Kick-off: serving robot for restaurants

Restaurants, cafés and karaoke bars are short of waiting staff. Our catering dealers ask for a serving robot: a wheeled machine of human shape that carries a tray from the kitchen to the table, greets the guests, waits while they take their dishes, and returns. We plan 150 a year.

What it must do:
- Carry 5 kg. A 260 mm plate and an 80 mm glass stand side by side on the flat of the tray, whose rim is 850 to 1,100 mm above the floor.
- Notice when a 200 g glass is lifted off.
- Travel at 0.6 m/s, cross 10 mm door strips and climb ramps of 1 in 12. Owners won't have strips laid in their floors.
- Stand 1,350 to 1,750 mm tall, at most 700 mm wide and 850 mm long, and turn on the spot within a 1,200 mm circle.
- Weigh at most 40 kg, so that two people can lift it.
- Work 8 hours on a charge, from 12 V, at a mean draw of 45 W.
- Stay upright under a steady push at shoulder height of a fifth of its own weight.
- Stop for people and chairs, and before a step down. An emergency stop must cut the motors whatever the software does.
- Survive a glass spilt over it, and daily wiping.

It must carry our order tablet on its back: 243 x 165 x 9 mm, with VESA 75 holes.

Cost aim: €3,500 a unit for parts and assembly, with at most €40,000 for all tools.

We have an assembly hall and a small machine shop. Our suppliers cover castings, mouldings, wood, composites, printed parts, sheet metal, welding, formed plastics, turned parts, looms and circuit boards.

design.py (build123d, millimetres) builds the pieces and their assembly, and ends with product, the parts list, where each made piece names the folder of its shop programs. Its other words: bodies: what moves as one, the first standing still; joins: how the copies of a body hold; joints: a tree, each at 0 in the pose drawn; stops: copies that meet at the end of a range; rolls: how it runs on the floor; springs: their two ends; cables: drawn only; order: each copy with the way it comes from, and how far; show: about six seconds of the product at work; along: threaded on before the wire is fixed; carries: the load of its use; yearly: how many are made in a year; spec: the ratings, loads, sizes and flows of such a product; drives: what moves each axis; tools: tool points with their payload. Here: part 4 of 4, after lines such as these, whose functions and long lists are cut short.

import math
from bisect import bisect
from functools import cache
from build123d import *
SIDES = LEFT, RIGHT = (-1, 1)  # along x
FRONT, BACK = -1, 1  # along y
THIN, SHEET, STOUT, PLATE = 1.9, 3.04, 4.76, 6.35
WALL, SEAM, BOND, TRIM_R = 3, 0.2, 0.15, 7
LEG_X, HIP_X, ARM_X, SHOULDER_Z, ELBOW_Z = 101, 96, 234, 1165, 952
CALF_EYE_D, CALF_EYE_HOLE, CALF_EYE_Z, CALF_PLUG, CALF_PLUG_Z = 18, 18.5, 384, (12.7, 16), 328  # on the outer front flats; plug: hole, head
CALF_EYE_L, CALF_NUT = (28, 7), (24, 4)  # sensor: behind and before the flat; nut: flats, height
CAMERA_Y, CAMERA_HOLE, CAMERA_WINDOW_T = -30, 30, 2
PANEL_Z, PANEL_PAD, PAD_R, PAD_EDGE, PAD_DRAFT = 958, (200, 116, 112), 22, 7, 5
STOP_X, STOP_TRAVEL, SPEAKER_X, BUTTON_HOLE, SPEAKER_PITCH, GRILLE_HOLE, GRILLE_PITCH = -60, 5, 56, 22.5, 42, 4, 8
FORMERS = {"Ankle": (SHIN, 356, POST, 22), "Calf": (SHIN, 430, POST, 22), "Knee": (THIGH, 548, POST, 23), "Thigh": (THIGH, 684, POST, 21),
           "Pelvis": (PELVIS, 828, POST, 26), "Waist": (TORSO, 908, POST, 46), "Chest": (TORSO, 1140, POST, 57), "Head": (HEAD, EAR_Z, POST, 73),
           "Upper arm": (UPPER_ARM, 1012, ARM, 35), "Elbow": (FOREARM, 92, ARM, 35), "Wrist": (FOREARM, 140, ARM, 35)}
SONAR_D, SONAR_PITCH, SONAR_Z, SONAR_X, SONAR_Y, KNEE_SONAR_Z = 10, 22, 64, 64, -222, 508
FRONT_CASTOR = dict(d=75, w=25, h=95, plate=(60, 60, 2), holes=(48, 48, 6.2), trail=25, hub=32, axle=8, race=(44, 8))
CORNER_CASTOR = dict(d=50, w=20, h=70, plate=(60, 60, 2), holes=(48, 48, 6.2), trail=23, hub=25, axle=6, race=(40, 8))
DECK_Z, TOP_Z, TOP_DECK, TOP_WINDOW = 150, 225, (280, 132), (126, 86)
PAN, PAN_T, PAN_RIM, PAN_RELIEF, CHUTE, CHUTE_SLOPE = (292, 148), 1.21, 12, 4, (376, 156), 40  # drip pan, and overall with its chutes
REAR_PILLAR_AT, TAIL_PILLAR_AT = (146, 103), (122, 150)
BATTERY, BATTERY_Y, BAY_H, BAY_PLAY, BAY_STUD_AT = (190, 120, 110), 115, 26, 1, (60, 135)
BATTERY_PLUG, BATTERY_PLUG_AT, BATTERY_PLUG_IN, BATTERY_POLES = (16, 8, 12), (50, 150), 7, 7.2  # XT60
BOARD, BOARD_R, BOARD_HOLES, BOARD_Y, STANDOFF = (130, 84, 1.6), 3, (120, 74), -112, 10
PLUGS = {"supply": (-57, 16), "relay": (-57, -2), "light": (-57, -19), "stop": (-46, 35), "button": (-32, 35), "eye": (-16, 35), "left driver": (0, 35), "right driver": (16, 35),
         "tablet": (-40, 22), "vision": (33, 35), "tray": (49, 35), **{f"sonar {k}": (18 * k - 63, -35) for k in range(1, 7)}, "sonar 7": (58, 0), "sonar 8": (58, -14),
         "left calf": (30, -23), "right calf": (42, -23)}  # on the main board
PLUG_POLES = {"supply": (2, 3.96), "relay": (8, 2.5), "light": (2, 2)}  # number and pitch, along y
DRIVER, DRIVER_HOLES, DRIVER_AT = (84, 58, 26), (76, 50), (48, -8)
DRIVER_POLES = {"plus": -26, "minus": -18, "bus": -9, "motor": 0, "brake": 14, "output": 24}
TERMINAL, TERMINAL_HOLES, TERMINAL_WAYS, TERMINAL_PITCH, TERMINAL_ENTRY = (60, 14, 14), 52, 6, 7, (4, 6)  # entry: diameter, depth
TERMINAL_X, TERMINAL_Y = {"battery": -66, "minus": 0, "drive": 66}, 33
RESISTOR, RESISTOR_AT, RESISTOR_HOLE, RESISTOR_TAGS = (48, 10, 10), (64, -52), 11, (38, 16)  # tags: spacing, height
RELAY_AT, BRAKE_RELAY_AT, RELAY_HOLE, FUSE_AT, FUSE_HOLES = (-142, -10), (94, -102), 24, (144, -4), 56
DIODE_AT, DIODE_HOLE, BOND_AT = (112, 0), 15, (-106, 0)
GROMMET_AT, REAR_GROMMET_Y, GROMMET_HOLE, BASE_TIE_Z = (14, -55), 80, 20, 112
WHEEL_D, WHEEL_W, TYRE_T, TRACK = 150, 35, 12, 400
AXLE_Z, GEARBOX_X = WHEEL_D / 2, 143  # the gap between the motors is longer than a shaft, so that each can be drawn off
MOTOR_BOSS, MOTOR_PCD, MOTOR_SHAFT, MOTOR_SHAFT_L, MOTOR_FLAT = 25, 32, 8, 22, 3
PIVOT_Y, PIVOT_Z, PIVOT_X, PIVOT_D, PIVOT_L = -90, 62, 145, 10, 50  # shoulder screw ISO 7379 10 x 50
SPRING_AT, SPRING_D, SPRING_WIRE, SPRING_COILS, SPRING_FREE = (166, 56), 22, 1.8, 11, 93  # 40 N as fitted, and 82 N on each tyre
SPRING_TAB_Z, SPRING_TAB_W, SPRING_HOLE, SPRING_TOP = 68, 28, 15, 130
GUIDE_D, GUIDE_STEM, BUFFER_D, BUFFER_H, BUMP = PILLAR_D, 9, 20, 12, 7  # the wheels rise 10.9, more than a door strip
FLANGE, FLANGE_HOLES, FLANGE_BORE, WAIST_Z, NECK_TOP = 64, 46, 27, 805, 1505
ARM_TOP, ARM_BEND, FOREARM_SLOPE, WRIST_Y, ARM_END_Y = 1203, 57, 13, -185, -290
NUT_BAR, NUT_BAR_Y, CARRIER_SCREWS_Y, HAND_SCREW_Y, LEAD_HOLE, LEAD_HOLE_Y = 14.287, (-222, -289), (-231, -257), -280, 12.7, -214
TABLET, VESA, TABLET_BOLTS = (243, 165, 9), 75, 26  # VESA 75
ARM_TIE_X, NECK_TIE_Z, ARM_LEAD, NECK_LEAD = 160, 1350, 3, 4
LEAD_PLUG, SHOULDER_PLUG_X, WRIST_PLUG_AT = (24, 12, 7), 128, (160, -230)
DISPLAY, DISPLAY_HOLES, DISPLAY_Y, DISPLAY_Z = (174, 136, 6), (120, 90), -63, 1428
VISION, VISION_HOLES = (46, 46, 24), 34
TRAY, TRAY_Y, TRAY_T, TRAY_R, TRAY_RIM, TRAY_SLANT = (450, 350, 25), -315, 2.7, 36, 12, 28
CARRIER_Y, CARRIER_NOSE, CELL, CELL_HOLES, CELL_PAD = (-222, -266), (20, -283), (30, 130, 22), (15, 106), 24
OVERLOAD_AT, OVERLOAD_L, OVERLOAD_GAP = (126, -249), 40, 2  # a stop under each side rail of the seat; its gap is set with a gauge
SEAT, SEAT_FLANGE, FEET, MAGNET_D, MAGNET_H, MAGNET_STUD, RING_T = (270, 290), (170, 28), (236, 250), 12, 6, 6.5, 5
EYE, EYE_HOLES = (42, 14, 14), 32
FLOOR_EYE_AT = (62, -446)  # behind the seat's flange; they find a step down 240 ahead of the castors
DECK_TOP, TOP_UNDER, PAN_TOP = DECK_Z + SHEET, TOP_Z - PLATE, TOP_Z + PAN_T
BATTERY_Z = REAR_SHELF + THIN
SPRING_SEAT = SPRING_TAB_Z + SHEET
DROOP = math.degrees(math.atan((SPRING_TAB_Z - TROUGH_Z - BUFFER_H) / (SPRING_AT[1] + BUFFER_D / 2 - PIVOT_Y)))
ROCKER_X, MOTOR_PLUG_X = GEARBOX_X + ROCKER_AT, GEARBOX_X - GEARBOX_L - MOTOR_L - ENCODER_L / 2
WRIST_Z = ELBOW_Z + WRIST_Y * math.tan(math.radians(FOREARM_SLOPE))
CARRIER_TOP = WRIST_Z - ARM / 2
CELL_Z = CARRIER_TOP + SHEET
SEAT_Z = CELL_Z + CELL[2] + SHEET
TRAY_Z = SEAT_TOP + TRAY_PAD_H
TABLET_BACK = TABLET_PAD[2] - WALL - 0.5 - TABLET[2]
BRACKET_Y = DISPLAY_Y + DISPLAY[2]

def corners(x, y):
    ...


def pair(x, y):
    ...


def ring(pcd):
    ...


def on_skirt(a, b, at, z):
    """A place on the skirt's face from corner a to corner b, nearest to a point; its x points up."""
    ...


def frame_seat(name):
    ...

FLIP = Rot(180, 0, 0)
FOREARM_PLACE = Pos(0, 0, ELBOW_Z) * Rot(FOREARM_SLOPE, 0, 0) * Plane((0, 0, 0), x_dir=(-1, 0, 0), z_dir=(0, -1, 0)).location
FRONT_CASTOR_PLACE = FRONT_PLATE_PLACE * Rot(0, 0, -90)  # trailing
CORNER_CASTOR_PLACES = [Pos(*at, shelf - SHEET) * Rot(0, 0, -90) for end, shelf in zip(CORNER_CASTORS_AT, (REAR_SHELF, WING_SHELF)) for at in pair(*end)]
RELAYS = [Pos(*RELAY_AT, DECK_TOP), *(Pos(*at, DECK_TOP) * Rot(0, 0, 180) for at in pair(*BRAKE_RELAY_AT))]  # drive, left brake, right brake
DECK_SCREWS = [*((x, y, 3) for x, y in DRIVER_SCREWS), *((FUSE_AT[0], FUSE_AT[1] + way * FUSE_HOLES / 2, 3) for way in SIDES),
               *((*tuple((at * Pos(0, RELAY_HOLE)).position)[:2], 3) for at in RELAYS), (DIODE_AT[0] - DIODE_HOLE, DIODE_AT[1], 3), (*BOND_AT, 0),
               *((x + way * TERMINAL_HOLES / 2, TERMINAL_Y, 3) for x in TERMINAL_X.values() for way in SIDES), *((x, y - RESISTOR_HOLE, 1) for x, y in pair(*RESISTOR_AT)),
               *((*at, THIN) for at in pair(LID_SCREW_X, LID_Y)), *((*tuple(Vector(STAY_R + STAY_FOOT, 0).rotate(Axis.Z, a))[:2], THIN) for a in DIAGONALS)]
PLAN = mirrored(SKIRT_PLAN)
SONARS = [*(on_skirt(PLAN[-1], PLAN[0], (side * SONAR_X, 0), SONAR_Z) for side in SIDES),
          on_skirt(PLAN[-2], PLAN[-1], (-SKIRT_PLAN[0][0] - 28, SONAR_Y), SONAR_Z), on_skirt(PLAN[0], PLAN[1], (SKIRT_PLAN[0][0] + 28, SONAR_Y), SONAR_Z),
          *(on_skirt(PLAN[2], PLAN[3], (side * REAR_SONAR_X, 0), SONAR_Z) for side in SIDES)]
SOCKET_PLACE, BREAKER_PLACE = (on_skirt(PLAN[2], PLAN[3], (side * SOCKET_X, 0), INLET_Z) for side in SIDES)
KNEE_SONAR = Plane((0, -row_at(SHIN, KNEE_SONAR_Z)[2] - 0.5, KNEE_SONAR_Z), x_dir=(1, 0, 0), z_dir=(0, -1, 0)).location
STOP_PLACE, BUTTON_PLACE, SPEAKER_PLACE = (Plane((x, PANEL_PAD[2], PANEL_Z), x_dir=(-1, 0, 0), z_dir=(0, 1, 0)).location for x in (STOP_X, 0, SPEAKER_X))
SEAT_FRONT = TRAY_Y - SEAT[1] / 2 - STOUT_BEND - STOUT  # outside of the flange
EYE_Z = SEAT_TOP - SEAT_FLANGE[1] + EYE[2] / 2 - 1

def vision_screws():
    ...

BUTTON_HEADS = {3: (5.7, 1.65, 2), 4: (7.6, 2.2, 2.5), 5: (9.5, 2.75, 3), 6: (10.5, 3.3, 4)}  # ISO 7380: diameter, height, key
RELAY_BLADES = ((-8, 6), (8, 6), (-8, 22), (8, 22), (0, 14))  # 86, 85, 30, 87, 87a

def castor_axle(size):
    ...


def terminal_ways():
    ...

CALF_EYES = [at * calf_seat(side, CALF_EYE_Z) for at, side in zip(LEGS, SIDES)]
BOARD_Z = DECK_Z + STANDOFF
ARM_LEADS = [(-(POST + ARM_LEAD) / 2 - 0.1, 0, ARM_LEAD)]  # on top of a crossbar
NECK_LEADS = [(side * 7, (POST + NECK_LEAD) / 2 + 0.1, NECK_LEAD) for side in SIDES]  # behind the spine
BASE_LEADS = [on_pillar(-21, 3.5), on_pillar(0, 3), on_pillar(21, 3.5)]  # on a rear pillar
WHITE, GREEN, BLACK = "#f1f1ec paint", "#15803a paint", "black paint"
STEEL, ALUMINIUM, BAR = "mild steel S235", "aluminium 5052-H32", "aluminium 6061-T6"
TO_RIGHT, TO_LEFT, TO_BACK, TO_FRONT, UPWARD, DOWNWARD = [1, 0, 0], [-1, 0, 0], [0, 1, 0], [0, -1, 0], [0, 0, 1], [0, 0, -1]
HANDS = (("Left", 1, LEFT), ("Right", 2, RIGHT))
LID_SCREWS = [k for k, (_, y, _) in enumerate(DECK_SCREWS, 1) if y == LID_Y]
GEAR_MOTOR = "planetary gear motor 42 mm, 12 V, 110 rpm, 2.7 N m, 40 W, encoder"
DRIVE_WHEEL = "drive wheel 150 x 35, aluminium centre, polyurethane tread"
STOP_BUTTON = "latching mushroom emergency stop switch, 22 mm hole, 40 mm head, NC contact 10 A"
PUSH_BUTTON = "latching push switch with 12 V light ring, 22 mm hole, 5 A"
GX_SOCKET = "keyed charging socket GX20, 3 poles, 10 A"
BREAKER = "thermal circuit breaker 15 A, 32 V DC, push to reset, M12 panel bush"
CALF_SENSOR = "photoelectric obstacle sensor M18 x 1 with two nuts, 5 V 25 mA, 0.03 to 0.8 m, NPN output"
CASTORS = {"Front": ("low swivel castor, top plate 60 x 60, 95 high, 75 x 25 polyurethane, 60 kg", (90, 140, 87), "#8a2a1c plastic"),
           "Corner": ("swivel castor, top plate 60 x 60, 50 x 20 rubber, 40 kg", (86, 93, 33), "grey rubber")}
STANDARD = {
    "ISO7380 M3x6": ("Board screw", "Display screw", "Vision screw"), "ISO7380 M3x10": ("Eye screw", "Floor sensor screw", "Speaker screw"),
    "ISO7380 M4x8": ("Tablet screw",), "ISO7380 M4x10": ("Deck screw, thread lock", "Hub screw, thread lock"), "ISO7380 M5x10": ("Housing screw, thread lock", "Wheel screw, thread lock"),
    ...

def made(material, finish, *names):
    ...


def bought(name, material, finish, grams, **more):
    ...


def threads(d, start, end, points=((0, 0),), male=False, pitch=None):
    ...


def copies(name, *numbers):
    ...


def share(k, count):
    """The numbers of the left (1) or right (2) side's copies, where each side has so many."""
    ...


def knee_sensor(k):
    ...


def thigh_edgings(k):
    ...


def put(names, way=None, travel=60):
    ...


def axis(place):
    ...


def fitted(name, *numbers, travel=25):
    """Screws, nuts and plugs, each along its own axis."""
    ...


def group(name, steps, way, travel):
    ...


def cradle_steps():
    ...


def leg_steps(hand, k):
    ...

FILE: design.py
def arm_steps(hand, k, side):
    under, formers, shells = axis(FOREARM_PLACE * frame_seat("Elbow")), share(k, 4), share(k, 8)
    ahead = [0, side * FRONT, 0]  # where cap A lies
    forearm = [put(f"Forearm top-{k}"), put([f"Elbow former-{k}", f"Wrist former-{k}"], under, 90)]
    upper = [put(f"Upper arm front-{k}"), put(copies("Upper arm former", *share(k, 2)), TO_BACK, 90)]
    steps = [put(f"{hand} arm tube-1"), put(f"Nut bar-{k}", TO_FRONT, 80), *fitted("Lead bush", k, travel=10),
             {"group": f"{hand} forearm", "steps": forearm}, {"put": [f"@{hand} forearm"], "path": [[0, 0, 100], [0, -100, 0]]},
             *fitted("Arm former screw", *formers[2:], travel=40), put(f"Forearm bottom-{k}", under, 90), *fitted("Arm shell screw", *shells[:4]),
             {"group": f"{hand} upper arm", "steps": upper}, {"put": [f"@{hand} upper arm"], "path": [[0, 0, 90], [0, -100, 0]]},
             *fitted("Arm former screw", *formers[:2], travel=40), put(f"Upper arm back-{k}", TO_BACK, 90), put(f"Arm collar-{k}", UPWARD, 140),
             *fitted("Arm shell screw", *shells[4:])]
    return [put(f"Inner cap former-{k}", ahead, 140), *group(f"{hand} arm", steps, [side, 0, 0], 100), *fitted("Shoulder screw, thread lock", *share(k, 2), travel=30),
            put(f"Outer cap former-{k}", UPWARD, 80), *fitted("Crossbar screw", k, travel=50), *fitted("Cap former screw", k, travel=50), put(f"Shoulder cap A-{k}", ahead, 100),
            put(f"Shoulder cap B-{k}", [0, -ahead[1], 0], 100), *fitted("Cap screw", *share(k, 4)), *fitted("Hole plug", *share(k, 2))]


def base_steps():
    castors = [[f"{end} castor {part}-{k}" for part in ("plate", "fork", "wheel")] for _, end, k, _, _ in CASTOR_LIST]
    deck = [put("Middle deck-1"), *fitted("Dome nut", 1, 2, 3, 4, travel=8), put(copies("Deck nut"), DOWNWARD, 8), put(copies("Standoff", 1, 2, 3, 4), DOWNWARD, 15),
            put(copies("Grommet"), UPWARD, 15)]
    skirt = [put("Skirt-1"), *(put(f"Range sensor-{k}", axis(at * FLIP), 25) for k, at in enumerate(SONARS, 1)),
             put("Charge socket-1", axis(SOCKET_PLACE * FLIP), 25), put("Socket nut-1", axis(SOCKET_PLACE), 20), put("Socket cap-1", axis(SOCKET_PLACE), 20),
             put("Circuit breaker-1", axis(BREAKER_PLACE * FLIP), 25), put("Breaker nut-1", axis(BREAKER_PLACE), 20), put("Light strip-1", DOWNWARD, 20)]
    return [
        put("Bottom plate-1"), *fitted("Castor nut"), *(put(castor, DOWNWARD) for castor in castors), *fitted("Castor screw, thread lock"),
        *(step for k in (1, 2) for step in group(f"support {k}", [put(f"Support-{k}"), *fitted("Support nut", *share(k, 2))], UPWARD, 60)), *fitted("Support screw, thread lock"),
        *group("bay", [put("Battery bay-1"), put(copies("Bay stud"), UPWARD, 15)], UPWARD, 30), *fitted("Bay nut"),
        *cradle_steps(),
        put(copies("Spring guide") + copies("Long pillar", 1, 2, 3, 4) + copies("Front pillar", 1, 2) + copies("Rear pillar", 1, 2, 3, 4) + copies("Wing pillar", 1, 2), UPWARD, 130),
        *fitted("Pillar foot screw, thread lock"), put(copies("Spring", 1, 2), UPWARD, 100), *fitted("Preload washer"), *fitted("Preload nut"),
        *group("deck", deck, UPWARD, 60), *fitted("Pillar top screw, thread lock"), put(copies("Terminal bar") + copies("Brake resistor"), UPWARD),
        put("Main board-1", UPWARD), *fitted("Board screw"), put(["Servo driver-1", "Servo driver-2", "Drive relay-1", "Brake relay-1", "Brake relay-2", "Fuse holder-1", "Charge diode-1"], UPWARD),
        *(step for k in range(1, 5) for step in group(f"stay {k}", [put(f"Dome stay-{k}"), *fitted("Dome nut", 4 + k, travel=8)], UPWARD, 60)),
        *fitted("Deck screw, thread lock", *(k for k in range(1, len(DECK_SCREWS) + 1) if k not in LID_SCREWS), travel=12), *fitted("Dome damper", travel=8),
        put(copies("Upper pillar", 1, 2, 3, 4), UPWARD), *group("top deck", [put("Top deck-1"), *fitted("Top deck nut"), *fitted("Post grommet", 1, 2)], UPWARD, 60),
        put("Drip pan-1", UPWARD), put(copies("Tie washer", 1, 2, 3, 4), UPWARD, 10), *fitted("Tie screw, thread lock", travel=95),
        *(step for k in (1, 2) for step in group(f"post {k}", [put(f"Leg post-{k}"), put(f"Foot flange-{k}", DOWNWARD), put(f"Hip flange-{k}", UPWARD)], UPWARD, 60)),
        *fitted("Foot screw, thread lock"), *group("skirt", skirt, UPWARD, 800), *({"put": [name], "in_place": "tied"} for name in copies("Base lead tie"))]


def closing_steps():
    """The back, the battery and the dome go on when every lead is plugged in, and come off first for service."""
    back = [put("Back-1"), put(["Emergency stop body-1", "Emergency stop head-1"], TO_BACK, 30), put("Emergency stop nut-1", TO_FRONT, 30),
            put("Emergency stop contacts-1", TO_FRONT, 30), put("Power button-1", TO_BACK, 45), put("Power button nut-1", TO_FRONT, 45),
            put("Speaker-1", TO_FRONT, 30), *fitted("Speaker screw"), *fitted("Speaker nut", travel=10)]
    return [*group("back", back, TO_BACK, 160), *fitted("Body shell screw", 3, 4, 5, 6),
            {"put": ["Battery-1"], "path": [[0, 0, 28], [0, 30, 0], [0, 0, 60], [0, 200, 0]]},
            *group("lid", [put("Battery lid-1"), put("Foam strip-1", DOWNWARD)], UPWARD, 150), *fitted("Deck screw, thread lock", *LID_SCREWS, travel=12), put("Battery plug-1", UPWARD, 15),
            *group("dome", [put("Dome-1"), put("Dome seal-1", DOWNWARD, 30)], TO_FRONT, 320),
            *group("battery cover", [put("Battery cover-1"), put("Dome seal-2", DOWNWARD, 30)], TO_BACK, 300), *fitted("Dome screw, nylon patch")]


def body_steps():
    frame = [put("Spine-1"), put("Waist plate-1", DOWNWARD), put("Neck plate-1", UPWARD),
             *(put(f"{name}-{k}", [side, 0, 0]) for _, k, side in HANDS for name in ("Crossbar", "Shoulder plate"))]
    tablet = [put("Tablet-1"), put(copies("Tablet bracket", 1, 2), TO_FRONT), *fitted("Tablet screw", travel=12)]
    return [
        *group("torso frame", frame, UPWARD, 60), *fitted("Hip screw, thread lock"), *fitted("Post grommet", 3, 4), *fitted("Spine spacer", travel=40), *fitted("Lead plug", 1, 2),
        *({"put": [name], "in_place": "tied"} for name in ("Arm lead tie-1", "Arm lead tie-2", "Neck lead tie-1")),
        *group("pelvis", [put("Pelvis front-1"), put("Pelvis former-1", TO_BACK, 210)], TO_FRONT, 220), *fitted("Spine former screw", 1, travel=50),
        put("Pelvis back-1", TO_BACK, 150), *fitted("Body shell screw", 1, 2), *leg_steps("Left", 1), *leg_steps("Right", 2),
        *group("chest", [put("Chest-1"), put(["Waist former-1", "Chest former-1"], TO_BACK, 260)], TO_FRONT, 260), *fitted("Spine former screw", 2, 3, travel=50),
        *group("tablet", tablet, TO_BACK, 140), put("Neck-1", UPWARD, 250),
        *({"put": copies(name), "path": [[out, 0, 0], [0, 40, 0], [math.copysign(200, out), 0, 0]]} for name, out in (("Tablet bolt", 50), ("Tablet nut", -15)))]


def head_steps():
    bracket = [put("Head bracket-1"), put("Vision unit-1", UPWARD), *fitted("Vision screw", travel=10), put("Face display-1", TO_FRONT), *fitted("Display screw", travel=10)]
    face = [put("Head front-1"), put("Face window-1", TO_BACK, 110), put("Brow cover-1", [0, -1, 1], 40)]
    return [put("Head former-1", TO_FRONT, 140), *fitted("Spine former screw", 4, travel=50), *group("head bracket", bracket, TO_FRONT, 100), *fitted("Neck screw, thread lock"),
            *group("face", face, TO_FRONT, 140), put("Head back-1", TO_BACK, 140), *fitted("Head shell screw"), put("Lens shroud-1", UPWARD, 25), put("Camera window-1", UPWARD, 15),
            put("Left ear cap-1", TO_LEFT, 40), put("Right ear cap-1", TO_RIGHT, 40), {"put": ["Bow tie-1"], "in_place": "tied"}]


def tray_steps():
    carrier = [put("Carrier-1"), put("Cell spacer-1", UPWARD), put("Load cell-1", UPWARD), *fitted("Cell screw, thread lock", 1, 2), *fitted("Overload stop", travel=45),
               *fitted("Overload stop nut"), *fitted("Lead plug", 3, 4)]
    seat_steps = [put("Tray seat-1"), *fitted("Tray magnet"), put(copies("Tray pad"), UPWARD, 15), put("Obstacle sensor-1", TO_FRONT), *fitted("Eye screw"),
                  *fitted("Floor sensor"), *fitted("Floor sensor screw")]
    return [*group("carrier", carrier, TO_FRONT, 100), put("Left hand-1", TO_FRONT, 110), put("Right hand-1", TO_FRONT, 110), *fitted("Carrier screw, thread lock", travel=40),
            put("Cell spacer-2", UPWARD), *group("seat", seat_steps, UPWARD, 60), *fitted("Cell screw, thread lock", 3, 4),
            *group("tray", [put("Tray-1"), *(put(copies(name, 1, 2, 3, 4), DOWNWARD, 20) for name in ("Tray ring", "Tray disc"))], UPWARD, 60),
            *(put([f"Bottle-{k}", f"Bottle cap-{k}"], UPWARD, 40) for k in (1, 2))]


def side_joins(hand, k):
    welds = [("Pivot sleeve", f"{hand} rocker-1"), ("Foot flange", f"Leg post-{k}"), ("Hip flange", f"Leg post-{k}"), ("Crossbar", "Spine-1"), ("Shoulder plate", f"Crossbar-{k}")]
    bonds = [("Ankle former", f"{hand} shin front-1"), ("Calf former", f"{hand} shin front-1"), ("Knee cover", f"{hand} shin front-1"), ("Knee former", f"{hand} thigh front-1"),
             ("Thigh former", f"{hand} thigh front-1"), ("Elbow former", f"Forearm top-{k}"), ("Wrist former", f"Forearm top-{k}")]
    return [*([f"{a}-{k}", b, "weld"] for a, b in welds), *([f"{a}-{k}", b, "glue"] for a, b in bonds), [knee_sensor(k), f"{hand} shin front-1", "glue"],
            *([edging, f"{hand} thigh {half}-1", "glue"] for half, edging in thigh_edgings(k)), [f"Lead plug-{k}", f"Crossbar-{k}", "glue"], [f"Lead plug-{2 + k}", "Carrier-1", "glue"],
            *([c, f"Upper arm front-{k}", "glue"] for c in copies("Upper arm former", *share(k, 2))),
            *([c, f"{on}-{k}", "press"] for name, on in (("Pivot bush", "Pivot sleeve"), ("Bearing inner ring", "Axle"), ("Support nut", "Support")) for c in copies(name, *share(k, 2))),
            *([c, f"Shoulder cap {half}-{k}", "snap"] for c, half in zip(copies("Hole plug", *share(k, 2)), "AB")),
            [f"Droop buffer-{k}", f"Spring guide-{k}", "press"], ["Cross tube-1", f"{hand} rocker-1", "weld"], [f"Calf plug-{k}", f"{hand} shin front-1", "snap"], [f"Base lead tie-{k}", f"Rear pillar-{k}", "tie"],
            [f"Post grommet-{k}", "Top deck-1", "snap"], [f"Post grommet-{2 + k}", "Waist plate-1", "snap"], [f"Arm lead tie-{k}", f"Crossbar-{k}", "tie"],
            [f"Lead bush-{k}", f"{hand} arm tube-1", "snap"], *([f"{hand} ear cap-1", f"Head {half}-1", "snap"] for half in ("front", "back")), [f"Bottle-{k}", "Tray-1", "rests"]]


def castor_joints(name, place, size):
    return [{"name": f"{name} swivel", "type": "hinge", "on": "frame", "moves": f"{name} fork", "at": list(place.position), "axis": UPWARD},
            {"name": f"{name} wheel", "type": "hinge", "on": f"{name} fork", "moves": f"{name} wheel", "at": list((place * castor_axle(size)).position), "axis": TO_RIGHT}]


CASTOR_LIST = (("front castor", "Front", 1, FRONT_CASTOR_PLACE, FRONT_CASTOR),
               *((f"{name} castor", "Corner", k, CORNER_CASTOR_PLACES[k - 1], CORNER_CASTOR) for k, name in enumerate(("left rear", "right rear", "left wing", "right wing"), 1)))


def lead(d, colour, *route, end="frame"):
    """A cable along straight runs, bent round at each corner; a corner may bring a radius of its own."""
    points = [Vector(tuple(at)[:3]) for at in route]
    ways = [(b - a).normalized() for a, b in zip(points, points[1:])]
    through = [(points[0], ways[0])]
    for corner, at, before, after in zip(route[1:], points[1:], ways, ways[1:]):
        back = (*corner, 3.3 * d)[3] * math.tan(math.radians(before.get_angle(after)) / 2)
        through += [(at - before * back, before), (at + after * back, after)]
    through.append((points[-1], ways[-1]))
    return {"d": d, "finish": f"{colour} plastic", "through": [[end if at is points[-1] else "frame", [round(v, 2) for v in at], [round(v, 3) for v in way]] for at, way in through]}


def from_plug(name, height, core=0):
    x, y = PLUGS[name][0] + 1.25 * core, PLUGS[name][1]
    return [(x, BOARD_Y + y, BOARD_Z + BOARD[2] + 7), (x, BOARD_Y + y, height)]


def from_pole(name, pole, height):
    """From one contact of a plug that stands along y."""
    (x, y), (count, pitch) = PLUGS[name], PLUG_POLES[name]
    return [(x, BOARD_Y + y + pitch * (pole - (count + 1) / 2), z) for z in (BOARD_Z + BOARD[2] + 7, height)]


def up_post(name, x, y, height, top, core=0):
    """From a plug on the main board, under the top deck, and up inside a leg post."""
    return [*from_plug(name, height, core), (x, y, height), (x, y, top)]


def on_driver(side, pole, height):
    """Down onto a terminal of a servo driver."""
    x, y = side * DRIVER_AT[0] + DRIVER_POLES[pole], DRIVER_AT[1] + 2.5 - DRIVER[1] / 2
    return [(x, y, height), (x, y, DECK_TOP + 14)]


def on_bar(name, way, height):
    """Down into one way of a terminal bar."""
    return [(TERMINAL_X[name] + terminal_ways()[way - 1], TERMINAL_Y, z) for z in (height, DECK_TOP + TERMINAL[2] - TERMINAL_ENTRY[1])]


def from_blade(blade, y, height):
    return [blade, ahead(blade, y), ahead(over(blade, height), y)]


def past_pillar(side, lane, height):
    """From that height down through a rear grommet and the tie on a pillar, and back along the battery bay; well inside the tyres."""
    x, y, _ = BASE_LEADS[side * lane + 1]
    x, y, along = side * REAR_PILLAR_AT[0] - x, REAR_PILLAR_AT[1] - y, side * (107 + 2 * lane)
    return [(x, REAR_GROMMET_Y + 5, height), (x, REAR_GROMMET_Y + 5, DECK_Z - 12), (x, y, BASE_TIE_Z + 10), (x, y, 88 + 4 * lane), (along, y - 8, 88 + 4 * lane), (along, 196, 88 + 4 * lane)]


def arm_leads(side, plug, *onward):
    """Three leads, plugged together on the crossbar and on the carrier: up the torso, down inside an arm tube and out through the hand, and on to a sensor."""
    x, y, top, low = side * (ARM_X + 5), 5.3, SHOULDER_Z - ARM_LEADS[0][0], CARRIER_TOP + LEAD_PLUG[2] / 2
    shoulder = [(side * (SHOULDER_PLUG_X + way * LEAD_PLUG[0] / 2), 0, top) for way in SIDES]
    wrist = [(side * (WRIST_PLUG_AT[0] + way * LEAD_PLUG[0] / 2), WRIST_PLUG_AT[1], low) for way in SIDES]
    return [lead(ARM_LEAD, "black", *up_post(plug, side * LEG_X + 6, -6, 200, 1020), (side * 76, 27, 1100), (side * 76, 27, top), (side * 102, 0, top), shoulder[0]),
            lead(ARM_LEAD, "black", shoulder[1], (side * 177, 0, top), (side * 214, y, ARM_TOP + 5), (x, y, ARM_TOP + 5), (x, y, ELBOW_Z + y * math.tan(math.radians(FOREARM_SLOPE)), ARM_BEND),
                 (x, WRIST_Y, WRIST_Z, ARM_BEND), (x, LEAD_HOLE_Y, WRIST_Z), (side * 202, LEAD_HOLE_Y, WRIST_Z), (side * 182, WRIST_PLUG_AT[1], low), wrist[1]),
            lead(ARM_LEAD, "black", wrist[0], (side * 80, WRIST_PLUG_AT[1], low), *onward)]


def blades(relay):
    return [tuple((relay * Pos(x, -25, z)).position) for x, z in RELAY_BLADES]


def sensor_plug(place):
    return [tuple((place * Pos(0, 0, z)).position) for z in (-27, -15.6)]


def up_neck(side):
    """Through the tie on the spine."""
    x, y, _ = NECK_LEADS[side > 0]
    return [(side * 26, 26, 1240), (x, y, NECK_TIE_Z - 50), (x, y, NECK_TIE_Z + 20), (side * 26, 26, NECK_TIE_Z + 42)]


def brake_leads(side, k):
    """At rest the relay joins the motor's plus (30) through the resistor to its minus (87a); pulled in, to the driver's output (87)."""
    *coil, common, pulled, resting = blades(RELAYS[k])
    outer, inner = ((side * RESISTOR_AT[0] + side * way * RESISTOR_TAGS[0] / 2, RESISTOR_AT[1], DECK_TOP + RESISTOR_TAGS[1]) for way in (1, -1))
    x, y = side * GROMMET_AT[0], GROMMET_AT[1] - 5
    return [
        *(lead(1.6, "grey", *from_pole("relay", 2 * k + n, 188 + 2 * n), (side * 74, -96 + 4 * n, 188 + 2 * n), (side * 74, -61, 188 + 2 * n), *from_blade(blade, -61, 188 + 2 * n)[::-1])
          for n, blade in zip((-1, 0), coil)),
        lead(2.5, "red", *from_blade(pulled, -68, 196), *on_driver(side, "output", 196)),
        lead(2.5, "red", *from_blade(resting, -68, 184), over(outer, 184), outer),
        lead(2.5, "black", inner, over(inner, 182), *on_driver(side, "brake", 182)),
        lead(2.5, "red", *from_blade(common, -68, 193), (x, y, 193), (x, y, 119), (side * MOTOR_PLUG_X, -5, 119), (side * MOTOR_PLUG_X, -5, AXLE_Z + 25), end="cradle")]


def leg_leads(side, k):
    """To the sensors in knee and calf. Each lead sags into the drip pan before it crosses the rim, so that nothing runs along it to the board."""
    x, low, high = side * LEG_X, PAN_TOP + 4, TOP_Z + PAN_RIM + 9
    calf = tuple((CALF_EYES[k - 1] * Pos(-CALF_EYE_D / 2, 0, 5 - CALF_EYE_L[0])).position)
    return [
        lead(3, "black", *from_plug(f"sonar {2 + k}", 210), (side * 16, -88, 210), (side * 16, -88, high), (side * 16, -52, high), (side * 50, -46, low), (x - side * 18, -42, high),
             (x - side * 18, -42, 460), (x, -38, 486), (x, -38, KNEE_SONAR_Z), tuple((Pos(x, 0, 0) * KNEE_SONAR * Pos(0, 0, -15.6)).position)),
        lead(3, "black", *from_plug(f"{HANDS[k - 1][0].lower()} calf", 214), (side * 84, -92, 214), (side * 84, -92, high), (side * 92, -63, high), (side * 132, -63, low), over(calf, low), calf)]


def side_leads(side, k):
    rear = sensor_plug(SONARS[3 + k])
    return [
        lead(6, "grey", *on_driver(side, "motor", 200)[::-1], *((side * GROMMET_AT[0], GROMMET_AT[1], z) for z in (200, 124)),
             (side * MOTOR_PLUG_X, 0, 124), (side * MOTOR_PLUG_X, 0, AXLE_Z + 25), end="cradle"),
        *brake_leads(side, k), *leg_leads(side, k),
        lead(3, "grey", *from_plug(f"{HANDS[k - 1][0].lower()} driver", 186), *on_driver(side, "bus", 186)),
        lead(3, "black", *from_plug(f"sonar {3 * k - 1}", 184), (side * 40, -184, 184), (side * 46, -206, 160), (side * 68, -210, 126), (side * 68, -224, 96),
             over(sensor_plug(SONARS[k - 1])[0], 88), *sensor_plug(SONARS[k - 1])),
        lead(3, "black", *from_plug(f"sonar {5 * k - 4}", 182), (side * 122, -158, 182), (side * 135, -168, 150), (side * 135, -168, 104),
             over(sensor_plug(SONARS[1 + k])[0], 92), *sensor_plug(SONARS[1 + k])),
        lead(3, "black", *from_plug(f"sonar {6 + k}", 204), (side * 128, -72, 204), *past_pillar(side, 0, 204), over(rear[0], 88), *rear)]


CORES = (("red", 1), ("black", -1))
PLUS, MINUS = ((BATTERY_PLUG_AT[0] + way * BATTERY_POLES / 2, BATTERY_PLUG_AT[1], BATTERY_Z + BATTERY[2] - BATTERY_PLUG_IN - 0.5) for _, way in CORES)
BLADES = blades(RELAYS[0])
FUSE_FEED, MAIN_FUSE, CHARGE_FUSE = ((FUSE_AT[0] + x, FUSE_AT[1] + y, DECK_TOP + z) for x, y, z in ((-8, 19, 17), (8, 19, 17), (-8, -19, 9)))
CATHODE, ANODE = ((DIODE_AT[0], DIODE_AT[1] + 20 * way, DECK_TOP + 9) for way in (FRONT, BACK))
BREAKER_TABS = [tuple((BREAKER_PLACE * Pos(x, 0, -WALL - 30)).position) for x in (8, -8)]
SOCKET_CUPS = [tuple((SOCKET_PLACE * at * Pos(0, 0, -WALL - 13.5)).position) for at in PolarLocations(4.5, 3).local_locations]  # plus, minus, inhibit
EYE_SOCKETS = [(x + 8 * way, y + EYE[2] / 2, SEAT_Z - EYE[1] / 2) for x, y in pair(*FLOOR_EYE_AT) for way in SIDES]  # in and out, on each floor sensor


def ahead(at, y):
    return (at[0], y, at[2])


def over(at, z):
    return (at[0], at[1], z)


# Rails                 source                                   volts   amps
#   battery             pack, XT60 plug, 20 A fuse, 15 A breaker  12.8    15
#   drive               battery, through the relay's contact      12.8    2 x 3.5, 2 x 7.5 at peak; 2.5 mm2 wires
#   logic               battery, board fuse, power button         12.8    3
#   +5V                 step-down converter on the main board     5       1
#   +3V3                regulator on the main board               3.3     0.1
#   charge              socket, blocking diode, 10 A fuse         14.6    7; the socket's pins are dead without the charger
# Terminal bars         one each for the battery rail, minus and the drive rail; every clamp, blade and plug contact takes one wire
# Motors and encoders   a servo driver each, by its six-core lead through a grommet, and by its brake relay; the drivers take orders on RS-485, and trip when a wheel is held up
# Stop button           its NC contact feeds the three relays' coils, so it cuts both drivers, brakes both motors and leaves the computer on; lead up the left post
# Brake relays          their back contacts put a resistor across each motor at a stop, at power-off and with a tripped breaker: 50 N at 0.6 m/s, less than the tyres hold on a dry floor; on wet tile they slip at 41 N.
#                       The main board reads the drive rail to find a welded contact
# Charger               its plug joins the socket's third pin to minus, which holds the relays off
# Power button          switches the logic rail and lights from it; lead up the left post
# Tablet                logic rail and a serial line, up the left post; it feeds the face display (USB, through the neck) and the speaker
# Vision unit           +5V and a serial line, up the right post and through the neck
# Load cell             bridge amplifier on the main board; leads up the right post and down the right arm
# Floor sensors         +5V and RS-485, by leads up the left post and down the left arm; no floor, or no answer, stops the drives
# Obstacle sensor       +5V and RS-485, last in the floor sensors' chain; its field takes in the tray's width from 0.4 m on
# Calf sensors          +5V and a switched input each; a lead up inside each shin
# Range sensors         +5V, trigger and echo; six leads to the skirt, and one up inside each shin to its knee
# Light strip           logic rail, switched by the main board. There is no fan and no holding brake
CABLES = [
    lead(3.5, "red", PLUS, over(PLUS, 212), (FUSE_FEED[0], 72, 206), ahead(FUSE_FEED, 36), FUSE_FEED),
    lead(3.5, "red", MAIN_FUSE, *past_pillar(RIGHT, 1, MAIN_FUSE[2]), ahead(BREAKER_TABS[0], 208), BREAKER_TABS[0]),
    lead(3.5, "red", BREAKER_TABS[1], ahead(BREAKER_TABS[1], 205), (0, 200, 92), *past_pillar(LEFT, 1, 199)[::-1], (-95, 70, 199), *on_bar("battery", 1, 199)),
    lead(3.5, "red", *from_blade(BLADES[2], -48, 199), *on_bar("battery", 2, 199)),
    lead(2.5, "red", *from_pole("supply", 1, 190), *on_bar("battery", 4, 190)),
    lead(3.5, "red", *from_blade(BLADES[3], -48, 207), (-100, -16, 207), *on_bar("drive", 1, 207)),
    *(lead(3.5, "red", *on_driver(side, "plus", 186)[::-1], *on_bar("drive", 2 + k, 186)) for _, k, side in HANDS),
    lead(1.6, "orange", *from_pole("relay", 7, 196), *on_bar("drive", 2, 196)),  # reads the drive rail
    lead(3.5, "black", MINUS, over(MINUS, 208), *on_bar("minus", 6, 208)),
    *(lead(3.5, "black", *on_driver(side, "minus", 190)[::-1], *on_bar("minus", 2 * k + 1, 190)) for _, k, side in HANDS),
    lead(2.5, "black", *from_pole("supply", 2, 194), *on_bar("minus", 4, 194)),
    lead(2.5, "black", (*BOND_AT, DECK_TOP + BUTTON_HEADS[4][1]), (*BOND_AT, 183), *on_bar("minus", 2, 183)),  # ties the frame to minus
    *(lead(1.6, "grey", *from_pole("relay", pole, 179 + pole), (-112, -80, 179 + pole), *from_blade(blade, -56, 179 + pole)[::-1]) for pole, blade in zip((5, 6), BLADES)),
    lead(3.5, "red", SOCKET_CUPS[0], ahead(SOCKET_CUPS[0], 216), (20, 192, 84), *past_pillar(RIGHT, -1, 176)[::-1], (138, 40, 176), ahead(ANODE, 36), ANODE),
    lead(3.5, "red", CATHODE, ahead(CATHODE, -36), ahead(CHARGE_FUSE, -36), CHARGE_FUSE),
    lead(3.5, "black", SOCKET_CUPS[1], ahead(SOCKET_CUPS[1], 212), *past_pillar(LEFT, -1, 194)[::-1], (-95, 74, 194), *on_bar("minus", 1, 194)),
    lead(1.6, "yellow", SOCKET_CUPS[2], ahead(SOCKET_CUPS[2], 220), *past_pillar(LEFT, 0, 195)[::-1], (-128, -76, 195), *from_pole("relay", 8, 195)[::-1]),
    *(lead(1.5, colour, *from_pole("light", pole, 186), (-116, -118 + 2 * pole, 186), (-160, -103 + 2 * pole, 178), (-182, -107 + 2 * pole, 150), (-190, -123 + 2 * pole, 60),
           tuple(on_skirt(PLAN[-2], PLAN[-1], (-226, -146 + 4 * pole), 36).position + Vector(4.8, 1.8))) for pole, (colour, _) in enumerate(CORES, 1)),
    *(cable for _, k, side in HANDS for cable in side_leads(side, k)),
    *(lead(1.6, "yellow", *up_post("stop", -LEG_X - 8, 4.5 + 1.2 * way, 204, PANEL_Z - 10 * way, way), (STOP_X, 30, PANEL_Z - 10 * way), (STOP_X, PANEL_PAD[2] - 47, PANEL_Z - 10 * way))
      for way in SIDES),
    *(lead(1.6, colour, *up_post("button", -LEG_X - 8, 2.4 * way - 3.5, 196, PANEL_Z + 30 - 3 * way, 2 * way), (-40, 36, PANEL_Z + 30 - 3 * way), (0, 44, PANEL_Z - 5 * way),
           (0, PANEL_PAD[2] - 36, PANEL_Z - 5 * way)) for colour, way in (*CORES, ("orange", 0))),
    lead(4.5, "black", *up_post("tablet", -LEG_X + 7, 0, 192, 1060), (-80, 60, 1060), (-80, TABLET_BACK, 1060)),
    lead(4, "black", (-80, TABLET_BACK, 1170), (-80, 70, 1170), *up_neck(LEFT), (-26, 26, 1414), (-26, BRACKET_Y, 1414)),
    *(lead(1.5, colour, (80 + way, TABLET_BACK, 1050), (80 + way, 56, 1050), (SPEAKER_X + 8 * way, 56, PANEL_Z), (SPEAKER_X + 8 * way, PANEL_PAD[2] - WALL - 33, PANEL_Z))
      for colour, way in CORES),
    lead(4, "black", *up_post("vision", LEG_X - 7, 0, 194, 1020), (90, 27, 1100), (90, 27, 1190), *up_neck(RIGHT), *((x, y, NECK_TOP + 16) for x, y in ((26, 30), (10, 12), (10, CAMERA_Y + VISION[1] / 2)))),
    *arm_leads(RIGHT, "tray", (0, WRIST_PLUG_AT[1], CELL_Z + 11), (0, TRAY_Y + CELL[1] / 2, CELL_Z + 11)),
    *arm_leads(LEFT, "eye", *((-34, y, EYE_SOCKETS[0][2]) for y in (WRIST_PLUG_AT[1], -376)), ahead(EYE_SOCKETS[0], -406), EYE_SOCKETS[0]),
    lead(ARM_LEAD, "black", EYE_SOCKETS[1], ahead(EYE_SOCKETS[1], -416), ahead(EYE_SOCKETS[3], -416), EYE_SOCKETS[3]),
    lead(ARM_LEAD, "black", EYE_SOCKETS[2], ahead(EYE_SOCKETS[2], -427), (0, -427, EYE_Z), (0, SEAT_FRONT, EYE_Z)),
]

product = {
    "name": "Humanoid restaurant serving robot",
    "yearly": 150,
    "pieces": {
        **made("ABS", WHITE, "Dome", "Battery cover", *(f"{hand} {limb} {half}" for hand in ("Left", "Right") for limb in ("shin", "thigh") for half in ("front", "back")), "Pelvis front",
               "Pelvis back", "Chest", "Back", "Neck", "Head front", "Head back", "Forearm top", "Forearm bottom", "Arm collar"),
        **made("ABS", GREEN, "Skirt", "Shoulder cap A", "Shoulder cap B", "Upper arm front", "Upper arm back"),
        **made("ABS", "white plastic", "Tray", "Tray ring", *(f"{name} former" for name in (*FORMERS, "Inner cap", "Outer cap"))),
        **made("PA12", GREEN, "Left ear cap", "Right ear cap", "Brow cover", "Knee cover"),
        **made("PA12", WHITE, "Left hand", "Right hand"),
        **made("PETG", "clear", "Face window"),
        **made("acrylic", "clear", "Camera window"),
        **made(STEEL, BLACK, "Bottom plate", "Support", "Left rocker", "Right rocker", "Cross tube", "Pivot sleeve", "Leg post", "Foot flange", "Hip flange", "Waist plate", "Spine",
               "Crossbar", "Shoulder plate", "Neck plate", "Left arm tube", "Right arm tube"),
        **made(ALUMINIUM, "aluminium", "Middle deck", "Top deck", "Drip pan", "Dome stay", "Battery bay", "Battery lid", "Tablet bracket", "Head bracket", "Cell spacer", "Tray seat"),
        "Carrier": {**made(ALUMINIUM, "aluminium", "Carrier")["Carrier"], "threads": threads(6, 0, -PLATE, pair(*OVERLOAD_AT))},
        **made(BAR, "aluminium", "Long pillar", "Front pillar", "Rear pillar", "Wing pillar", "Upper pillar", "Bearing housing", "Wheel hub", "Nut bar", "Spine spacer"),
        **made("stainless steel 430", "stainless steel", "Tray disc"),
        **made("steel C45", "blackened steel", "Axle", "Spring guide"),
        **made("spring steel", "steel", "Spring"),
        **made("FR4", "green plastic", "Main board"),
        **{name: {"bought": size} for size, names in STANDARD.items() for name in names},
        "Dome screw, nylon patch": {"bought": "ISO7380 M5x12", "finish": "blackened steel"},
        "Dome damper": bought("self-adhesive EPDM rubber washer 16 x 5.5 x 1", "rubber", "black rubber", 0.2),
        **{f"{end} castor {part}": bought(name, material, finish, weight) for end, (name, grams, tread) in CASTORS.items()
           for part, material, finish, weight in zip(("plate", "fork", "wheel"), ("zinc steel", "zinc steel", "rubber"), ("zinc steel", "zinc steel", tread), grams)},
        "Gearbox": bought(GEAR_MOTOR, "steel", "steel", 350, threads=threads(4, 0, -8, [at.position for at in ring(MOTOR_PCD)])),
        "Drive motor": bought(GEAR_MOTOR, "steel", "zinc steel", 352),
        "Motor shaft": bought(GEAR_MOTOR, "steel", "steel", 12),
        "Wheel": bought(DRIVE_WHEEL, "aluminium", "aluminium", 215),
        "Tyre": bought(DRIVE_WHEEL, "polyurethane", "grey rubber", 205),
        "Pivot screw": bought("shoulder screw 10 x 50, M8, ISO 7379, 12.9", "alloy steel 12.9", "blackened steel", 45, threads=threads(8, -2.8, -13, male=True)),
        "Pivot bush": bought("flanged sintered bush 10 x 16 x 10, flange 22 x 3", "sintered bronze SINT-A50, oil-soaked", "bronze", 11.6),
        "Circlip": bought("bore circlip DIN 472 24 x 1.2, groove 25.2 x 1.3", "spring steel", "blackened steel", 1.4, flexible=True),
        "Key": bought("parallel key DIN6885 A 3 x 3 x 16, steel C45", "steel C45", "steel", 1.1),
        "Hub washer": bought("large or penny washer M4, 16 x 1.2, zinc steel", "zinc steel", "zinc steel", 1.8),
        "Droop buffer": bought("rubber buffer ring 20 x 9 x 12, 70 Shore A", "rubber", "black rubber", 3.6),
        "Grommet": bought("nylon snap-in cable grommet, 20 mm hole, panel to 3.2", "PA66", "black plastic", 1.3),
        "Post grommet": bought("nylon snap-in cable grommet, 24 mm hole, panel to 6.5", "PA66", "black plastic", 1.4),
        "Arm lead tie": bought("cable tie 3.6 x 140, nylon, 180 N", "PA66", "black plastic", 0.8, flexible=True),
        "Neck lead tie": bought("cable tie 3.6 x 200, nylon, 180 N", "PA66", "black plastic", 0.8, flexible=True),
        "Base lead tie": bought("cable tie 3.6 x 140, nylon, 180 N", "PA66", "black plastic", 0.6, flexible=True),

        "Lead bush": bought("slit nylon snap-in cable grommet, 12.7 mm hole, panel to 1.6", "PA66", "black plastic", 0.3),
        "Lead plug": bought("latching in-line plug and socket, 4 ways, 3 A, in a self-adhesive holder", "PA66", "black plastic", 2),
        "Dome seal": bought("self-adhesive EPDM sponge tape 10 x 4", "foam", "black rubber", 5),
        **{f"Thigh edging {kind}": bought("self-adhesive rubber edging channel 8 x 5.4, for a 3 mm edge", "rubber", "#15803a plastic", 8) for kind in "AB"},
        "Tray pad": bought("self-adhesive rubber bumper pad, 16 across, 8 high", "rubber", "black rubber", 1.3),
        "Foam strip": bought("self-adhesive EPDM foam tape 20 x 3", "foam", "black rubber", 1.5),
        "Battery": bought("LiFePO4 battery 12 V 30 Ah with protection board, thermistor and XT60 socket", "lithium cells", "#2458a8 plastic", 3500),
        "Battery plug": bought("keyed XT60 cable plug with its hood, 2 poles, 30 A", "PA66", "yellow plastic", 5),
        "Servo driver": bought("DC servo driver 10 to 30 V, 10 A, 20 A peak, encoder input, RS-485, short-circuit braking", "aluminium", "black paint", 110),
        "Drive relay": bought("automotive relay 12 V 40 A, normally open, with mounting tab", "PA6", "black plastic", 35),
        "Brake relay": bought("automotive change-over relay 12 V 40/30 A, with mounting tab", "PA6", "black plastic", 37),
        "Brake resistor": bought("wirewound ceramic resistor 3.9 ohm 10 W, with mounting bracket and blade tags", "ceramic", "white plastic", 14),
        "Terminal bar": bought("push-in distribution terminal bar, 6 joined ways, 0.2 to 4 mm2, 32 A, with mounting flanges", "PA66", "grey plastic", 18),
        "Fuse holder": bought("blade fuse holder, 2 ways, with cover, a 20 A and a 10 A fuse", "PA6", "black plastic", 40),
        "Charge diode": bought("Schottky blocking diode module 45 V 20 A, with metal mounting tab", "aluminium", "black plastic", 18),
        "Circuit breaker": bought(BREAKER, "PA6", "black plastic", 18, threads=threads(12, -WALL, 7, male=True, pitch=1)),
        "Breaker nut": bought(BREAKER, "brass", "nickel", 2, threads=threads(12, 0, 3, pitch=1)),
        "Charge socket": bought(GX_SOCKET, "zinc", "nickel", 19, threads=threads(20, -WALL, 13 - WALL, male=True, pitch=1)),
        "Socket nut": bought(GX_SOCKET, "brass", "nickel", 2.4, threads=threads(20, 0, 2, pitch=1)),
        "Socket cap": bought("push-on rubber dust cap for GX20", "rubber", "black rubber", 2),
        "Light strip": bought("self-adhesive LED strip 12 V 4 W, red, 8 x 2", "silicone", "red plastic", 35),
        "Range sensor": bought("ultrasonic range sensor 5 V 15 mA, two 10 mm transducers, 0.03 to 4 m", "FR4", "black plastic", 6),
        **{name: bought(f"infrared time-of-flight distance sensor 5 V 30 mA, 0.04 to 2 m, {field} degree field, RS-485", "ABS", "black plastic", 8, threads=threads(3, 0, 7, pair(EYE_HOLES / 2, 0)))
           for name, field in (("Obstacle sensor", 60), ("Floor sensor", 4))},
        "Calf sensor": bought(CALF_SENSOR, "ABS", "black plastic", 12, threads=threads(CALF_EYE_D, -CALF_EYE_L[0], CALF_EYE_L[1], male=True, pitch=1)),
        "Calf sensor nut": bought(CALF_SENSOR, "ABS", "black plastic", 1, threads=threads(CALF_EYE_D, 0, CALF_NUT[1], pitch=1)),
        "Calf plug": bought("hole plug 12.7 mm, domed head 16, panel 0.8 to 3.2", "PA66", "black plastic", 0.7),
        "Lens shroud": bought("black silicone sleeve 13.5 x 17, cut 15.5 long", "silicone", "black rubber", 1.6),
        "Load cell": bought("single-point load cell 50 kg, 130 x 30 x 22, 350 ohm", "aluminium", "aluminium", 190,
                            threads=threads(6, 0, CELL[2], corners(CELL_HOLES[0] / 2, CELL_HOLES[1] / 2))),
        "Tray magnet": bought("rubber-coated pot magnet 12 x 6 on an M4 stud, 10 N", "steel", "black rubber", 4, threads=threads(4, 0, -MAGNET_STUD, male=True)),
        "Tablet": bought("10 inch panel tablet PC 9 to 36 V 12 W with Wi-Fi, USB, 3.3 V serial port and audio amplifier, VESA 75", "aluminium", "black glass", 650, threads=threads(4, 0, 7, corners(VESA / 2, VESA / 2))),
        "Face display": bought("8 inch USB LCD display with backlight, 5 V 3 W", "glass", "white plastic", 210,
                               threads=threads(3, 0, 5, corners(DISPLAY_HOLES[0] / 2, DISPLAY_HOLES[1] / 2))),
        "Vision unit": bought("infrared landmark camera 5 V 1.5 W, serial output", "ABS", "black plastic", 60, threads=threads(3, 0, 6, [(x, y - CAMERA_Y) for x, y in vision_screws()])),
        "Speaker": bought("square-frame speaker 52 mm, 4 ohm, 5 W", "zinc steel", "black paint", 106),
        "Emergency stop body": bought(STOP_BUTTON, "PA6", "yellow plastic", 14, threads=threads(22, -13, -0.5, male=True, pitch=1.5)),
        "Emergency stop head": bought(STOP_BUTTON, "PA6", "red plastic", 14),
        "Emergency stop nut": bought(STOP_BUTTON, "PA6", "grey plastic", 4, threads=threads(22, 0, 6, pitch=1.5)),
        "Emergency stop contacts": bought(STOP_BUTTON, "PA6", "grey plastic", 17),
        "Power button": bought(PUSH_BUTTON, "stainless steel 304", "stainless steel", 34, threads=threads(22, 0, -16, male=True, pitch=1)),
        "Power button nut": bought(PUSH_BUTTON, "brass", "nickel", 5, threads=threads(22, 0, 3, pitch=1)),
        "Hole plug": bought("hole plug 25 mm, domed head 30, panel 0.8 to 3.2", "PA66", "white plastic", 1.8),
        "Bow tie": bought("ready-tied bow tie on a neck band", "fabric", "#22286e fabric", 20),
        "Bottle": bought("sauce bottle 200 ml with cap", "glass", "#24100c plastic", 380, prop=True),
        "Bottle cap": bought("sauce bottle 200 ml with cap", "PP", "#c8962a plastic", 3, prop=True),
    },
    "bodies": {
        "frame": [],
        "cradle": ["Left rocker-1", "Right rocker-1", "Cross tube-1", *(c for name in ("Pivot sleeve", "Bearing housing", "Circlip", "Gearbox", "Drive motor") for c in copies(name, 1, 2)),
                   *copies("Bearing outer ring", 1, 2, 3, 4), *(c for name in ("Pivot bush", "Housing screw, thread lock", "Motor screw, thread lock") for c in copies(name))],
        **{f"{hand.lower()} wheel": [*(f"{name}-{k}" for name in ("Axle", "Motor shaft", "Axle set screw, thread lock", "Key", "Wheel hub", "Hub washer", "Hub screw, thread lock", "Wheel", "Tyre")),
                                     *copies("Bearing inner ring", *share(k, 2)), *copies("Wheel screw, thread lock", *share(k, 4))] for hand, k, _ in HANDS},
        **{f"{name} {part}": [f"{end} castor {part}-{k}"] for name, end, k, _, _ in CASTOR_LIST for part in ("fork", "wheel")},
        "stop button": ["Emergency stop head-1"],
    },
    "joins": [
        *(join for hand, k, _ in HANDS for join in side_joins(hand, k)),
        ["Waist plate-1", "Spine-1", "weld"], ["Neck plate-1", "Spine-1", "weld"],
        *([c, on, "press"] for name, on in (("Castor nut", "Bottom plate-1"), ("Deck nut", "Middle deck-1"), ("Top deck nut", "Top deck-1"),
                                             ("Bay stud", "Battery bay-1")) for c in copies(name)),
        *(join for k in range(1, 5) for join in ([f"Standoff-{k}", "Middle deck-1", "press"], [f"Dome nut-{k}", "Middle deck-1", "press"], [f"Dome nut-{4 + k}", f"Dome stay-{k}", "press"],
                                                 [f"Grommet-{k}", "Middle deck-1", "snap"], [f"Tray ring-{k}", "Tray-1", "glue"], [f"Tray disc-{k}", "Tray-1", "glue"],
                                                 [f"Tray disc-{k}", f"Tray magnet-{k}", "magnet"], [f"Dome damper-{k}", "Middle deck-1", "glue"], [f"Dome damper-{4 + k}", f"Dome stay-{k}", "glue"])),
        *([f"{a}-1", f"{b}-1", "glue"] for a, b in (("Pelvis former", "Pelvis front"), ("Waist former", "Chest"), ("Chest former", "Chest"), ("Neck", "Chest"), ("Light strip", "Skirt"), ("Foam strip", "Battery lid"),
                                                    ("Face window", "Head front"), ("Brow cover", "Head front"), ("Camera window", "Brow cover"))),
        *([f"Range sensor-{k}", "Skirt-1", "glue"] for k in range(1, len(SONARS) + 1)), *([c, "Tray seat-1", "glue"] for c in copies("Tray pad")),
        ["Dome seal-1", "Dome-1", "glue"], ["Dome seal-2", "Battery cover-1", "glue"], ["Battery plug-1", "Battery-1", "press"], ["Socket cap-1", "Charge socket-1", "press"],
        ["Lens shroud-1", "Vision unit-1", "press"], ["Bow tie-1", "Neck-1", "tie"], ["Neck lead tie-1", "Spine-1", "tie"],
    ],
    "joints": [
        {"name": "suspension", "type": "hinge", "on": "frame", "moves": "cradle", "at": [PIVOT_X, PIVOT_Y, PIVOT_Z], "axis": TO_RIGHT, "range": [-round(DROOP, 1), BUMP]},
        *({"name": f"{hand.lower()} wheel", "type": "hinge", "on": "cradle", "moves": f"{hand.lower()} wheel", "at": [side * TRACK / 2, 0, AXLE_Z], "axis": TO_RIGHT}
          for hand, _, side in HANDS),
        *(joint for name, _, _, place, size in CASTOR_LIST for joint in castor_joints(name, place, size)),
        {"name": "stop button", "type": "slide", "on": "frame", "moves": "stop button", "at": list(STOP_PLACE.position), "axis": TO_FRONT, "range": [0, STOP_TRAVEL]},
    ],
    "stops": [{"joint": "suspension", "at": at, "between": [f"{hand} rocker-1", f"{on}-{k}"]}
              for hand, k, _ in HANDS for at, on in ((-round(DROOP, 1), "Droop buffer"), (BUMP, "Spring guide"))],
    "springs": [{"copy": f"Spring-{k}", "from": ["cradle", [side * SPRING_AT[0], SPRING_AT[1], SPRING_SEAT]], "to": ["frame", [side * SPRING_AT[0], SPRING_AT[1], SPRING_TOP]]}
                for _, k, side in HANDS],
    # The speed is the controller's limit, 0.6 m/s
    "drives": [{"joint": f"{hand.lower()} wheel", "by": [f"Gearbox-{k}", f"Motor shaft-{k}"], "rated": 2.7, "peak": 6, "speed": 460, "brake": False} for hand, k, _ in HANDS],
    "rolls": {"along": TO_FRONT, "wheels": [*([f"{hand.lower()} wheel", f"Tyre-{k}"] for hand, k, _ in HANDS),
                                            *([f"{name} wheel", f"{end} castor wheel-{k}"] for name, end, k, _, _ in CASTOR_LIST if "wing" not in name)]},
    "tools": [{"on": "Tray-1", "at": [0, TRAY_Y, TRAY_Z + TRAY_T], "payload_kg": 5}],
    "carries": [{"on": ["Tray-1"], "newtons": 50}],
    "cables": CABLES,
    "order": [*base_steps(), *body_steps(), *head_steps(), *(step for hand in HANDS for step in arm_steps(*hand)), *tray_steps(), *closing_steps()],
    "show": [{"light": True, "seconds": 0.5}, {"move": {"roll": 900}, "seconds": 2.5}, {"move": {"roll": 900}, "seconds": 1}],
    "spec": {"size": [None, None, 1550], "grams": 30000, "volts": 12, "watts": 45, "run_hours": 8, "mates": [["Tablet-1", "VESA 75"]]},
}
